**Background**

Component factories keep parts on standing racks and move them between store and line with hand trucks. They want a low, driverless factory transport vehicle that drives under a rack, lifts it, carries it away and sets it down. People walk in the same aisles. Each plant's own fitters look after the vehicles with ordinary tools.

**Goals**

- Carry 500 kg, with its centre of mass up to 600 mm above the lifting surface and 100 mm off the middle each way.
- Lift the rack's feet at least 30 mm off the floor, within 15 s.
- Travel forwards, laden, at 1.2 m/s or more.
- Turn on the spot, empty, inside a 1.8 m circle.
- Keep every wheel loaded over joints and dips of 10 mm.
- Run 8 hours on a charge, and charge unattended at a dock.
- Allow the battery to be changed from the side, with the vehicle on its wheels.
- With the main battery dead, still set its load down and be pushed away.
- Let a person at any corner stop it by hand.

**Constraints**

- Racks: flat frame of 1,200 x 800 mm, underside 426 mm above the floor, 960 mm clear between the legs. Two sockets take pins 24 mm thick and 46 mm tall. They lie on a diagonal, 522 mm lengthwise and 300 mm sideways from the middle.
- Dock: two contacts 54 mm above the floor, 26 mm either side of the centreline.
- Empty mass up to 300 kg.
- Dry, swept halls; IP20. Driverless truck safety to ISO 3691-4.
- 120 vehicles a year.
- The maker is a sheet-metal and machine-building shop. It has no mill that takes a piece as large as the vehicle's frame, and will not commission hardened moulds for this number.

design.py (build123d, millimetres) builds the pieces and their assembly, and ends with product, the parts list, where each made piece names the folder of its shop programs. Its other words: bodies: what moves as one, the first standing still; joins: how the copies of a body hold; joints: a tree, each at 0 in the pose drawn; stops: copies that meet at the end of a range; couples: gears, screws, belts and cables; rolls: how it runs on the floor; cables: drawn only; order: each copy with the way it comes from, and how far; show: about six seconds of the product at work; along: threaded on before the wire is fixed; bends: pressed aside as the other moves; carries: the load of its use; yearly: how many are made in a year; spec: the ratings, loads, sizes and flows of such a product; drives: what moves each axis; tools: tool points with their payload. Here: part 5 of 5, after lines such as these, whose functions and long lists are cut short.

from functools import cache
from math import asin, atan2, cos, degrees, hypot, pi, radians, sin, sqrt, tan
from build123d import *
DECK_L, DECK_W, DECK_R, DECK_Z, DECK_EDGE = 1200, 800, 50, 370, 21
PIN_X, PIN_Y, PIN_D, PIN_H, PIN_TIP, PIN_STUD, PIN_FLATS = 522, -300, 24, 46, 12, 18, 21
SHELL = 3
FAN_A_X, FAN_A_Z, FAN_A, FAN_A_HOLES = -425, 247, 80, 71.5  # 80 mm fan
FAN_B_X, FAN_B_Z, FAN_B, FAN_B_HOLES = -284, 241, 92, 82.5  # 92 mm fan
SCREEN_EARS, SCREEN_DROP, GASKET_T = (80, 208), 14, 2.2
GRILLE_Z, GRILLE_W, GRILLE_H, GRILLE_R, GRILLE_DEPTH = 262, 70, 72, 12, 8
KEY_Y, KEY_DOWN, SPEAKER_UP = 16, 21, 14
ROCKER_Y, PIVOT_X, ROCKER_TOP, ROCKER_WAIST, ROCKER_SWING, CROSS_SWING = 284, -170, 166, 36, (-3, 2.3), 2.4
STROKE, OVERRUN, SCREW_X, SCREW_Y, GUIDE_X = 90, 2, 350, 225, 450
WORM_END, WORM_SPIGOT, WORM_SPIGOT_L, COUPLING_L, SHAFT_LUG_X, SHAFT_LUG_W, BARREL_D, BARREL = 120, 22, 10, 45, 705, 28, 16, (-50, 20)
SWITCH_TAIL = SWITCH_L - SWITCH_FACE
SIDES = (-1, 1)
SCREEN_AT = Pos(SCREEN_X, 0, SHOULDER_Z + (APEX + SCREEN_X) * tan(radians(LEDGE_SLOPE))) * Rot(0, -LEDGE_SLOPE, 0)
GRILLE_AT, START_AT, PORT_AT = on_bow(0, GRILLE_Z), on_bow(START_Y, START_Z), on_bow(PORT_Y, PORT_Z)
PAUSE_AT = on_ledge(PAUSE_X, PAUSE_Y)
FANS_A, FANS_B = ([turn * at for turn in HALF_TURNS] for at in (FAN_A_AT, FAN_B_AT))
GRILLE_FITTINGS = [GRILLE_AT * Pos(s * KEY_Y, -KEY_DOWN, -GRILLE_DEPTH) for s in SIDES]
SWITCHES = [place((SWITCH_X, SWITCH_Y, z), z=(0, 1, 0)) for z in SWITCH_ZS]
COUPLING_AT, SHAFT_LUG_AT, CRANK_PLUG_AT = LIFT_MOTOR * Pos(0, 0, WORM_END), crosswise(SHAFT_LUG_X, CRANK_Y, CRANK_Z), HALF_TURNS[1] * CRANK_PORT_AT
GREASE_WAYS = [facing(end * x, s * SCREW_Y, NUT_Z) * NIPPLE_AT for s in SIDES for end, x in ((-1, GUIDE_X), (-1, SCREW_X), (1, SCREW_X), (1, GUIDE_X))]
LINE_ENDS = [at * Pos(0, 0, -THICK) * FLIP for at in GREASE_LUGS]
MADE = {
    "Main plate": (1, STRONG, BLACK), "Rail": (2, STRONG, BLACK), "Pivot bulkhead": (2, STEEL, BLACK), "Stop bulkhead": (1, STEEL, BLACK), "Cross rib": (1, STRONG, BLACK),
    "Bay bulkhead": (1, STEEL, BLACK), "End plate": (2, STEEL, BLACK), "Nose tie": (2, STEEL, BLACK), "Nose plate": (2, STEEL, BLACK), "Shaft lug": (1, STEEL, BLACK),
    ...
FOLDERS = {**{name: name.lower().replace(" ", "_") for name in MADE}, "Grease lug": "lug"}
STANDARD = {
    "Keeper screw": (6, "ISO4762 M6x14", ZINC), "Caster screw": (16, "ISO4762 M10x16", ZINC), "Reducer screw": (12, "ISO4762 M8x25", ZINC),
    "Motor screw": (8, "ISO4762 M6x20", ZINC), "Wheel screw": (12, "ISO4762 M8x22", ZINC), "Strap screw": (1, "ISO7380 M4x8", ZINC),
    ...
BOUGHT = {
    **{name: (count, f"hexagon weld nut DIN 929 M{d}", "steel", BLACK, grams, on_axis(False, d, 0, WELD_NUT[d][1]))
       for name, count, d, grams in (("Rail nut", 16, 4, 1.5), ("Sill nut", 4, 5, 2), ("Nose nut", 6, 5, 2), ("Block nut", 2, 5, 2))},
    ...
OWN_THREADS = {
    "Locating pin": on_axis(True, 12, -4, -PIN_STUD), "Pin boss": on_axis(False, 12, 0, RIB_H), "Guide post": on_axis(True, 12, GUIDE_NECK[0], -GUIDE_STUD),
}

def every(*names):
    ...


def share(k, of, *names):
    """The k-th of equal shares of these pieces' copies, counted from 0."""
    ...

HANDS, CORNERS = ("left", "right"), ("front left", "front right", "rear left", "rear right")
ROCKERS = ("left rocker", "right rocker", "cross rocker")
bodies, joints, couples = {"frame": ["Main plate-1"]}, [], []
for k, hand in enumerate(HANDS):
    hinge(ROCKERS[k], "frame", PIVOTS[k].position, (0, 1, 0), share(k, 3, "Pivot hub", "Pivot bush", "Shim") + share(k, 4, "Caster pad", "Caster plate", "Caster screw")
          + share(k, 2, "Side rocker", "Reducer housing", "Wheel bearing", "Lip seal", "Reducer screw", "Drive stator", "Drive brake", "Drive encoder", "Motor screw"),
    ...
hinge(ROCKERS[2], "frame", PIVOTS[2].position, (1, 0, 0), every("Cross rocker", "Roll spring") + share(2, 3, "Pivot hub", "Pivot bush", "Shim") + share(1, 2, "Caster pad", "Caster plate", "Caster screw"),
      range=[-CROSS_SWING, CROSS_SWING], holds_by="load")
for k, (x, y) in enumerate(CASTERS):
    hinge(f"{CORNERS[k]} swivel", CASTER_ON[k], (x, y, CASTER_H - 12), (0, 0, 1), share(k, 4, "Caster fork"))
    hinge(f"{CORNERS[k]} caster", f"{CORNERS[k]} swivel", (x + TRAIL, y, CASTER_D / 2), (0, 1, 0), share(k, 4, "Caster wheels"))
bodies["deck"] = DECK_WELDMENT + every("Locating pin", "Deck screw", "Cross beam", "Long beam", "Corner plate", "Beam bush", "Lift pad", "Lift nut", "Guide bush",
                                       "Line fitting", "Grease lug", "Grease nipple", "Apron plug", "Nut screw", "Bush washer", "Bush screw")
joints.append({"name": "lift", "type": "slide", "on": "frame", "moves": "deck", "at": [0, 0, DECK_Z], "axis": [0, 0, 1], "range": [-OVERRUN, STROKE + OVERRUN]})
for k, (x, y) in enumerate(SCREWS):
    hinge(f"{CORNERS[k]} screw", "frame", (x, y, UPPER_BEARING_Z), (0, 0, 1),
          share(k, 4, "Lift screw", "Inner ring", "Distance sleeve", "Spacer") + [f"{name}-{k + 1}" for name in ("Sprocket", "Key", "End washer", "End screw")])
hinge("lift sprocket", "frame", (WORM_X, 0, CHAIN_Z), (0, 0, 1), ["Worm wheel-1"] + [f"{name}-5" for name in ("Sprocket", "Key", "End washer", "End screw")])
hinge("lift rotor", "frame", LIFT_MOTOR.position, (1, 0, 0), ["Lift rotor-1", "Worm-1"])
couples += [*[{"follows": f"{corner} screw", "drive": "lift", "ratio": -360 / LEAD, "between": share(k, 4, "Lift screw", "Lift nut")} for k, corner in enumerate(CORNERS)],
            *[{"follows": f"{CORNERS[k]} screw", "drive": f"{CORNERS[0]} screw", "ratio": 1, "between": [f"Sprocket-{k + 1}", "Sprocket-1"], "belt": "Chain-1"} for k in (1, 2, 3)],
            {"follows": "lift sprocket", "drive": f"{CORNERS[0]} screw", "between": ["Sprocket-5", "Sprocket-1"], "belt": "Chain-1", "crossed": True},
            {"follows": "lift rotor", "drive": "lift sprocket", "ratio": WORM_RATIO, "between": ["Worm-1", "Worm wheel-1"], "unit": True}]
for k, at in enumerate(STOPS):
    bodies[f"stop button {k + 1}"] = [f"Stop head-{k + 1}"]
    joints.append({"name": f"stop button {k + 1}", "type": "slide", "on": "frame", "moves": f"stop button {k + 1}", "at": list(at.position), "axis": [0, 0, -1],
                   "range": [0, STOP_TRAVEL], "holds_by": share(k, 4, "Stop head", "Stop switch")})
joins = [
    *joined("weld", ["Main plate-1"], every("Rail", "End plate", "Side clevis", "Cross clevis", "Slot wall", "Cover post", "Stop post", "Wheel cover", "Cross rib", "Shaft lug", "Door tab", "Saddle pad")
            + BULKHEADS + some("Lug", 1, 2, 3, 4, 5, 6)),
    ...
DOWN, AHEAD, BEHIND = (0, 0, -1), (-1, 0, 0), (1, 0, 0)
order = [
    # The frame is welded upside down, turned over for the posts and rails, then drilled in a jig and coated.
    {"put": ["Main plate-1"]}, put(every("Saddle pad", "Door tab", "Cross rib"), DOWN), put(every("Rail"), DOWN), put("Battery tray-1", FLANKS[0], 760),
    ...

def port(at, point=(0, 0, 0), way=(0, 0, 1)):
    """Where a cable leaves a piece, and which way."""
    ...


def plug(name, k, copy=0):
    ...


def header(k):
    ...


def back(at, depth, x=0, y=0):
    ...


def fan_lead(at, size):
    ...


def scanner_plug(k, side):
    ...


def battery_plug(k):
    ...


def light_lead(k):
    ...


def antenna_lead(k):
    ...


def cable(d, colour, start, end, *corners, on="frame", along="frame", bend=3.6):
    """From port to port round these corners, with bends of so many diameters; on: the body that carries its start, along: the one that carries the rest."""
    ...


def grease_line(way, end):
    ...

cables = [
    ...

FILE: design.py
    cable(4, "yellow", plug("Contactor", 2, 0), plug("Safety controller", 5), (620, -160, 206), (610, -160, 210), (535, -160, 210), (520, -160, 225), (480, -160, 225), (480, -20, 225), (450, -20, 225), (425, -20, 200), (290, -20, 200), (290, 60, 200), (210, 60, 200), (210, 60, 285), (210, 120, 285), (180, 120, 285)),
    cable(4, "yellow", plug("Contactor", 2, 1), plug("Safety controller", 11), (605, -100, 206), (605, -80, 206), (605, -70, 210), (605, -50, 210), (605, -35, 195), (605, 85, 195), (320, 85, 195), (320, 85, 290), (320, 160, 290), (200, 160, 290)),
    cable(4, "yellow", plug("Contactor", 2, 2), plug("Safety controller", 14), (610, 100, 206), (600, 110, 206), (290, 110, 206), (290, 110, 280), (220, 110, 280), (220, 140, 280)),
    cable(4, "yellow", plug("Contactor", 2, 3), plug("Safety controller", 18), (605, 160, 206), (605, 115, 206), (305, 115, 206), (305, 115, 245), (305, 140, 270), (305, 140, 295), (240, 140, 295)),
    cable(4, "yellow", plug("Precharge relay", 2), plug("Safety controller", 9), (500, -130, 245), (435, -130, 245), (435, -130, 195), (435, 70, 195), (315, 70, 195), (305, 70, 205), (205, 70, 205), (205, 70, 280), (205, 90, 280), (200, 100, 280), (200, 120, 280)),
    cable(4, "yellow", back(SWITCHES[0], SWITCH_TAIL), plug("Safety controller", 23), (457, 130, 255), (457, 130, 200), (300, 130, 200), (300, 130, 280), (300, 160, 280), (260, 160, 280)),
    cable(4, "grey", back(GRILLE_FITTINGS[0], 28), plug("Safety controller", 6), (-720, 16, 240), (-720, 16, 195), (-720, 90, 195), (-300, 90, 195), (-300, 225, 195), (80, 225, 195), (105, 225, 220), (130, 225, 220), (130, 170, 220), (130, 170, 290), (180, 170, 290), (180, 140, 290)),
    cable(4, "grey", back(GRILLE_FITTINGS[1], 28), plug("Safety controller", 13), (-705, -16, 240), (-705, -16, 200), (-705, 90, 200), (-265, 90, 200), (-265, 180, 200), (85, 180, 200), (100, 180, 215), (190, 180, 215), (190, 180, 280), (190, 120, 280), (220, 120, 280)),
    # Data
    cable(5, "purple", plug("Servo drive", 4, 0), plug("Computer", 4), (-450, -322, 209), (-450, -365, 209), (-285, -365, 209), (-270, -365, 200), (-120, -365, 200), (-100, -385, 200), (120, -385, 200), (120, -205, 200), (270, -205, 200), (270, -205, 275), (270, -160, 275)),
    cable(5, "purple", plug("Servo drive", 5, 0), plug("Servo drive", 4, 2), (-470, -302, 209), (-470, -40, 209), (-600, -40, 209), (-600, -40, 250), (-600, 0, 250), (-600, 0, 209)),
    cable(5, "purple", plug("Servo drive", 5, 2), plug("Servo drive", 4, 1), (-600, 20, 209), (-600, 205, 209), (-600, 220, 195), (-600, 400, 195), (215, 400, 195), (235, 380, 195), (390, 380, 195), (405, 380, 209), (450, 380, 209), (450, 322, 209)),
    cable(5, "purple", header(8), plug("Computer", 6), (85, 34, 235), (130, 34, 235), (130, -75, 235), (230, -75, 235), (230, -75, 275), (230, -120, 275), (270, -120, 275)),
    cable(5, "purple", battery_plug(0), header(0), (211, -345, 100), (211, -345, 159), (135, -345, 159), (135, -345, 210), (90, -345, 210), (90, -305, 210), (90, -295, 205), (90, -215, 205), (90, -185, 235), (90, -145, 235), (5, -145, 235), (5, 16, 235)),
    cable(5, "green", plug("Computer", 7), plug("Safety controller", 20), (270, -100, 285), (270, 55, 285), (260, 70, 285), (260, 100, 285)),
    cable(5, "green", plug("Radio", 0), plug("Computer", 1), (80, -135, 240), (80, -140, 250), (80, -140, 275), (150, -140, 275)),
    cable(5, "green", plug("Computer", 2), plug("Network switch", 3), (150, -120, 275), (65, -120, 275), (65, -50, 275)),
    cable(5, "green", scanner_plug(0, -1), plug("Network switch", 1), (-670, -298, 210), (-670, -265, 210), (-700, -235, 210), (-700, -215, 210), (-700, -200, 200), (-700, -155, 200), (-335, -155, 200), (-335, -130, 200), (-335, -120, 205), (-335, -95, 205), (-290, -95, 205), (-290, -190, 205), (-290, -190, 255), (35, -190, 255), (35, -50, 255)),
    cable(5, "green", scanner_plug(1, -1), plug("Network switch", 2), (670, 298, 210), (670, 265, 210), (700, 235, 210), (700, 190, 210), (640, 190, 210), (620, 170, 210), (535, 170, 210), (515, 150, 210), (480, 150, 210), (470, 150, 205), (295, 150, 205), (295, 150, 265), (50, 150, 265), (50, -50, 265)),
    cable(5, "green", back(PORT_AT, 36), plug("Network switch", 0), (-720, -94, 239), (-705, -85, 239), (-645, -85, 239), (-645, -85, 195), (-320, -85, 195), (-305, -85, 205), (-275, -85, 205), (-275, -190, 205), (-275, -190, 245), (-235, -190, 245), (-235, -190, 195), (-235, -150, 195), (-20, -150, 195), (-20, -50, 195), (-20, -50, 255), (20, -50, 255)),
    cable(6, "grey", back(SCREEN_AT, SHELL + GASKET_T + 30), plug("Computer", 0), (-667, 0, 195), (-667, -95, 195), (-270, -95, 195), (-270, -210, 195), (-50, -210, 195), (-50, -160, 195), (-50, -160, 280), (150, -160, 280)),
    cable(3, "grey", back(GRILLE_AT, GRILLE_DEPTH + SHELL + 14, 0, SPEAKER_UP), plug("Computer", 5), (-730, 0, 275), (-730, 0, 195), (-610, 0, 195), (-610, -80, 195), (-260, -80, 195), (-260, -190, 195), (-60, -190, 195), (-60, -170, 195), (-60, -160, 200), (-60, -140, 200), (0, -140, 200), (0, -140, 280), (270, -140, 280)),
    cable(3, "black", antenna_lead(0), plug("Radio", 1), (-695, -140, 202), (-685, -140, 195), (-340, -140, 195), (-340, -120, 195), (-340, -110, 202), (-340, -90, 202), (-285, -90, 202), (-285, -225, 202), (-285, -225, 250), (20, -225, 250), (20, -155, 250)),
    cable(3, "black", antenna_lead(1), plug("Radio", 2), (685, 140, 202), (685, 70, 202), (360, 70, 202), (335, 70, 225), (290, 70, 225), (290, -75, 225), (20, -75, 225), (20, -75, 255), (20, -115, 255)),
    # Interface board
    cable(3, "grey", fan_lead(FANS_A[0], FAN_A), header(1), (-335, -408, 247), (-335, -408, 205), (-335, -370, 205), (-175, -370, 205), (-175, -230, 205), (-175, -220, 210), (-175, -100, 210), (-100, -100, 210), (-80, -100, 230), (-25, -100, 230), (-25, 34, 230), (5, 34, 230)),
    cable(3, "grey", fan_lead(FANS_B[0], FAN_B), header(2), (-220, -408, 241), (-220, -408, 195), (-110, -408, 195), (-110, -240, 195), (-110, -225, 210), (-110, -215, 210), (-110, -205, 200), (-110, -100, 200), (-25, -100, 200), (-25, 52, 200), (-25, 52, 230), (5, 52, 230)),
    cable(3, "grey", fan_lead(FANS_A[1], FAN_A), header(12), (335, 408, 247), (335, 408, 205), (335, 365, 205), (205, 365, 205), (205, 235, 205), (130, 235, 205), (130, 106, 205), (130, 106, 235), (85, 106, 235)),
    cable(3, "grey", fan_lead(FANS_B[1], FAN_B), header(13), (190, 408, 241), (190, 408, 205), (190, 245, 205), (125, 245, 205), (125, 225, 205), (125, 200, 230), (125, 124, 230), (85, 124, 230)),
    cable(4, "grey", light_lead(0), header(4), (-620, 220, 108), (-620, 220, 210), (-565, 220, 210), (-565, 45, 210), (-420, 45, 210), (-405, 45, 195), (-265, 45, 195), (-265, 180, 195), (-25, 180, 195), (-25, 88, 195), (-25, 88, 230), (5, 88, 230)),
    cable(4, "grey", light_lead(1), header(5), (620, -220, 108), (620, -220, 210), (585, -220, 210), (575, -220, 200), (475, -220, 200), (475, -170, 200), (430, -170, 200), (430, -95, 200), (320, -95, 200), (320, -95, 235), (290, -95, 235), (290, 80, 235), (55, 80, 235), (30, 106, 235), (5, 106, 235)),
    cable(4, "grey", back(SWITCHES[1], SWITCH_TAIL), header(11), (457, 130, 345), (457, 130, 250), (457, 80, 250), (457, 80, 200), (280, 80, 200), (280, 80, 230), (125, 80, 230), (115, 88, 230), (85, 88, 230)),
    cable(4, "grey", back(START_AT, 36), header(3), (-720, 66, 227), (-720, 66, 195), (-655, 66, 195), (-640, 80, 195), (-295, 80, 195), (-295, 215, 195), (-25, 215, 195), (-25, 215, 230), (-25, 70, 230), (5, 70, 230)),
    cable(4, "grey", back(PAUSE_AT, 36), header(10), (-708, 130, 200), (-355, 130, 200), (-345, 130, 205), (-325, 130, 205), (-325, 95, 205), (-295, 95, 205), (-295, 170, 205), (-295, 180, 200), (-295, 210, 200), (85, 210, 200), (85, 210, 245), (85, 70, 245)),
    # The lift's flexible shaft
    cable(12, "black", port(COUPLING_AT, (0, 0, COUPLING_L)), back(SHAFT_LUG_AT, -BARREL[0]), (20, 40, 290), (310, 56, 205), bend=10),
    # Grease lines of polyamide tube, which ride with the carriage
    *map(grease_line, GREASE_WAYS, LINE_ENDS),
]

product = {
    "name": "Under-ride load carrier with lifting deck",
    "yearly": 120,
    "pieces": {
        **{name: {"folder": FOLDERS[name], "material": material, "finish": finish, **({"threads": OWN_THREADS[name]} if name in OWN_THREADS else {})}
           for name, (_, material, finish) in MADE.items()},
        **{name: {"bought": standard, "finish": finish} for name, (_, standard, finish) in STANDARD.items()},
        **{name: {"bought": sold_as, "material": material, "finish": finish, "grams": grams, **({"threads": threads} if threads else {})}
           for name, (_, sold_as, material, finish, grams, threads) in BOUGHT.items()},
    },
    "bodies": bodies,
    "joins": joins,
    "joints": joints,
    "couples": couples,
    "stops": [{"joint": ROCKERS[k], "at": at, "between": [f"Side rocker-{k + 1}", stop]} for k in (0, 1) for at, stop in zip(ROCKER_SWING, ("Stop bulkhead-1", "Cross rib-1"))]
             + [{"joint": ROCKERS[2], "at": s * CROSS_SWING, "between": ["Cross rocker-1", rail]} for s, rail in zip(SIDES, every("Rail"))],
    "bends": [[buffer, rocker] for k, rocker in enumerate(every("Side rocker", "Cross rocker")) for buffer in share(k, 3, "Buffer")] + [[spring, "Main plate-1"] for spring in every("Roll spring")],
    # Wheels: 2.4 Nm x 20 x 0.9. Lift: 1.27 Nm x 25 x 0.67 x 0.95 through the chain into four screws of 0.27 efficiency; the laden deck weighs 5.5 kN.
    # The drives' current limits set the peaks, to what the reducers and the worm box bear.
    "drives": [*[{"joint": f"{hand} wheel", "by": share(k, 2, "Drive stator", "Drive rotor"), "rated": 43, "peak": 100, "speed": 860, "brake": True} for k, hand in enumerate(HANDS)],
               {"joint": "lift", "by": ["Lift stator-1", "Lift rotor-1"], "rated": 8500, "peak": 15000, "speed": 8, "brake": True}],
    "tools": [{"on": "Deck plate-1", "at": [0, 0, DECK_Z], "payload_kg": 500}],
    "rolls": {"along": list(AHEAD), "wheels": [[f"{hand} wheel", f"Tyre-{k + 1}"] for k, hand in enumerate(HANDS)] + [[f"{corner} caster", f"Caster wheels-{k + 1}"] for k, corner in enumerate(CORNERS)]},
    "carries": [{"on": ["Deck plate-1"], "newtons": 4905}],
    "cables": cables,
    "order": order,
    "show": [{"light": True, "seconds": 0.3}, {"move": {"roll": 600}, "seconds": 1.5}, {"move": {"lift": STROKE}, "seconds": 1.5},
             {"move": {"roll": 0}, "seconds": 1.5}, {"move": {"lift": 0}, "seconds": 1.5}],
    # The watts are the mean draw over a shift; the two wheel motors alone take 1.7 kW at their rating
    "spec": {"grams": 295000, "size": [1564, 866, DECK_Z + PIN_H], "volts": 48, "watts": 240, "run_hours": 8, "ip": 20},
}
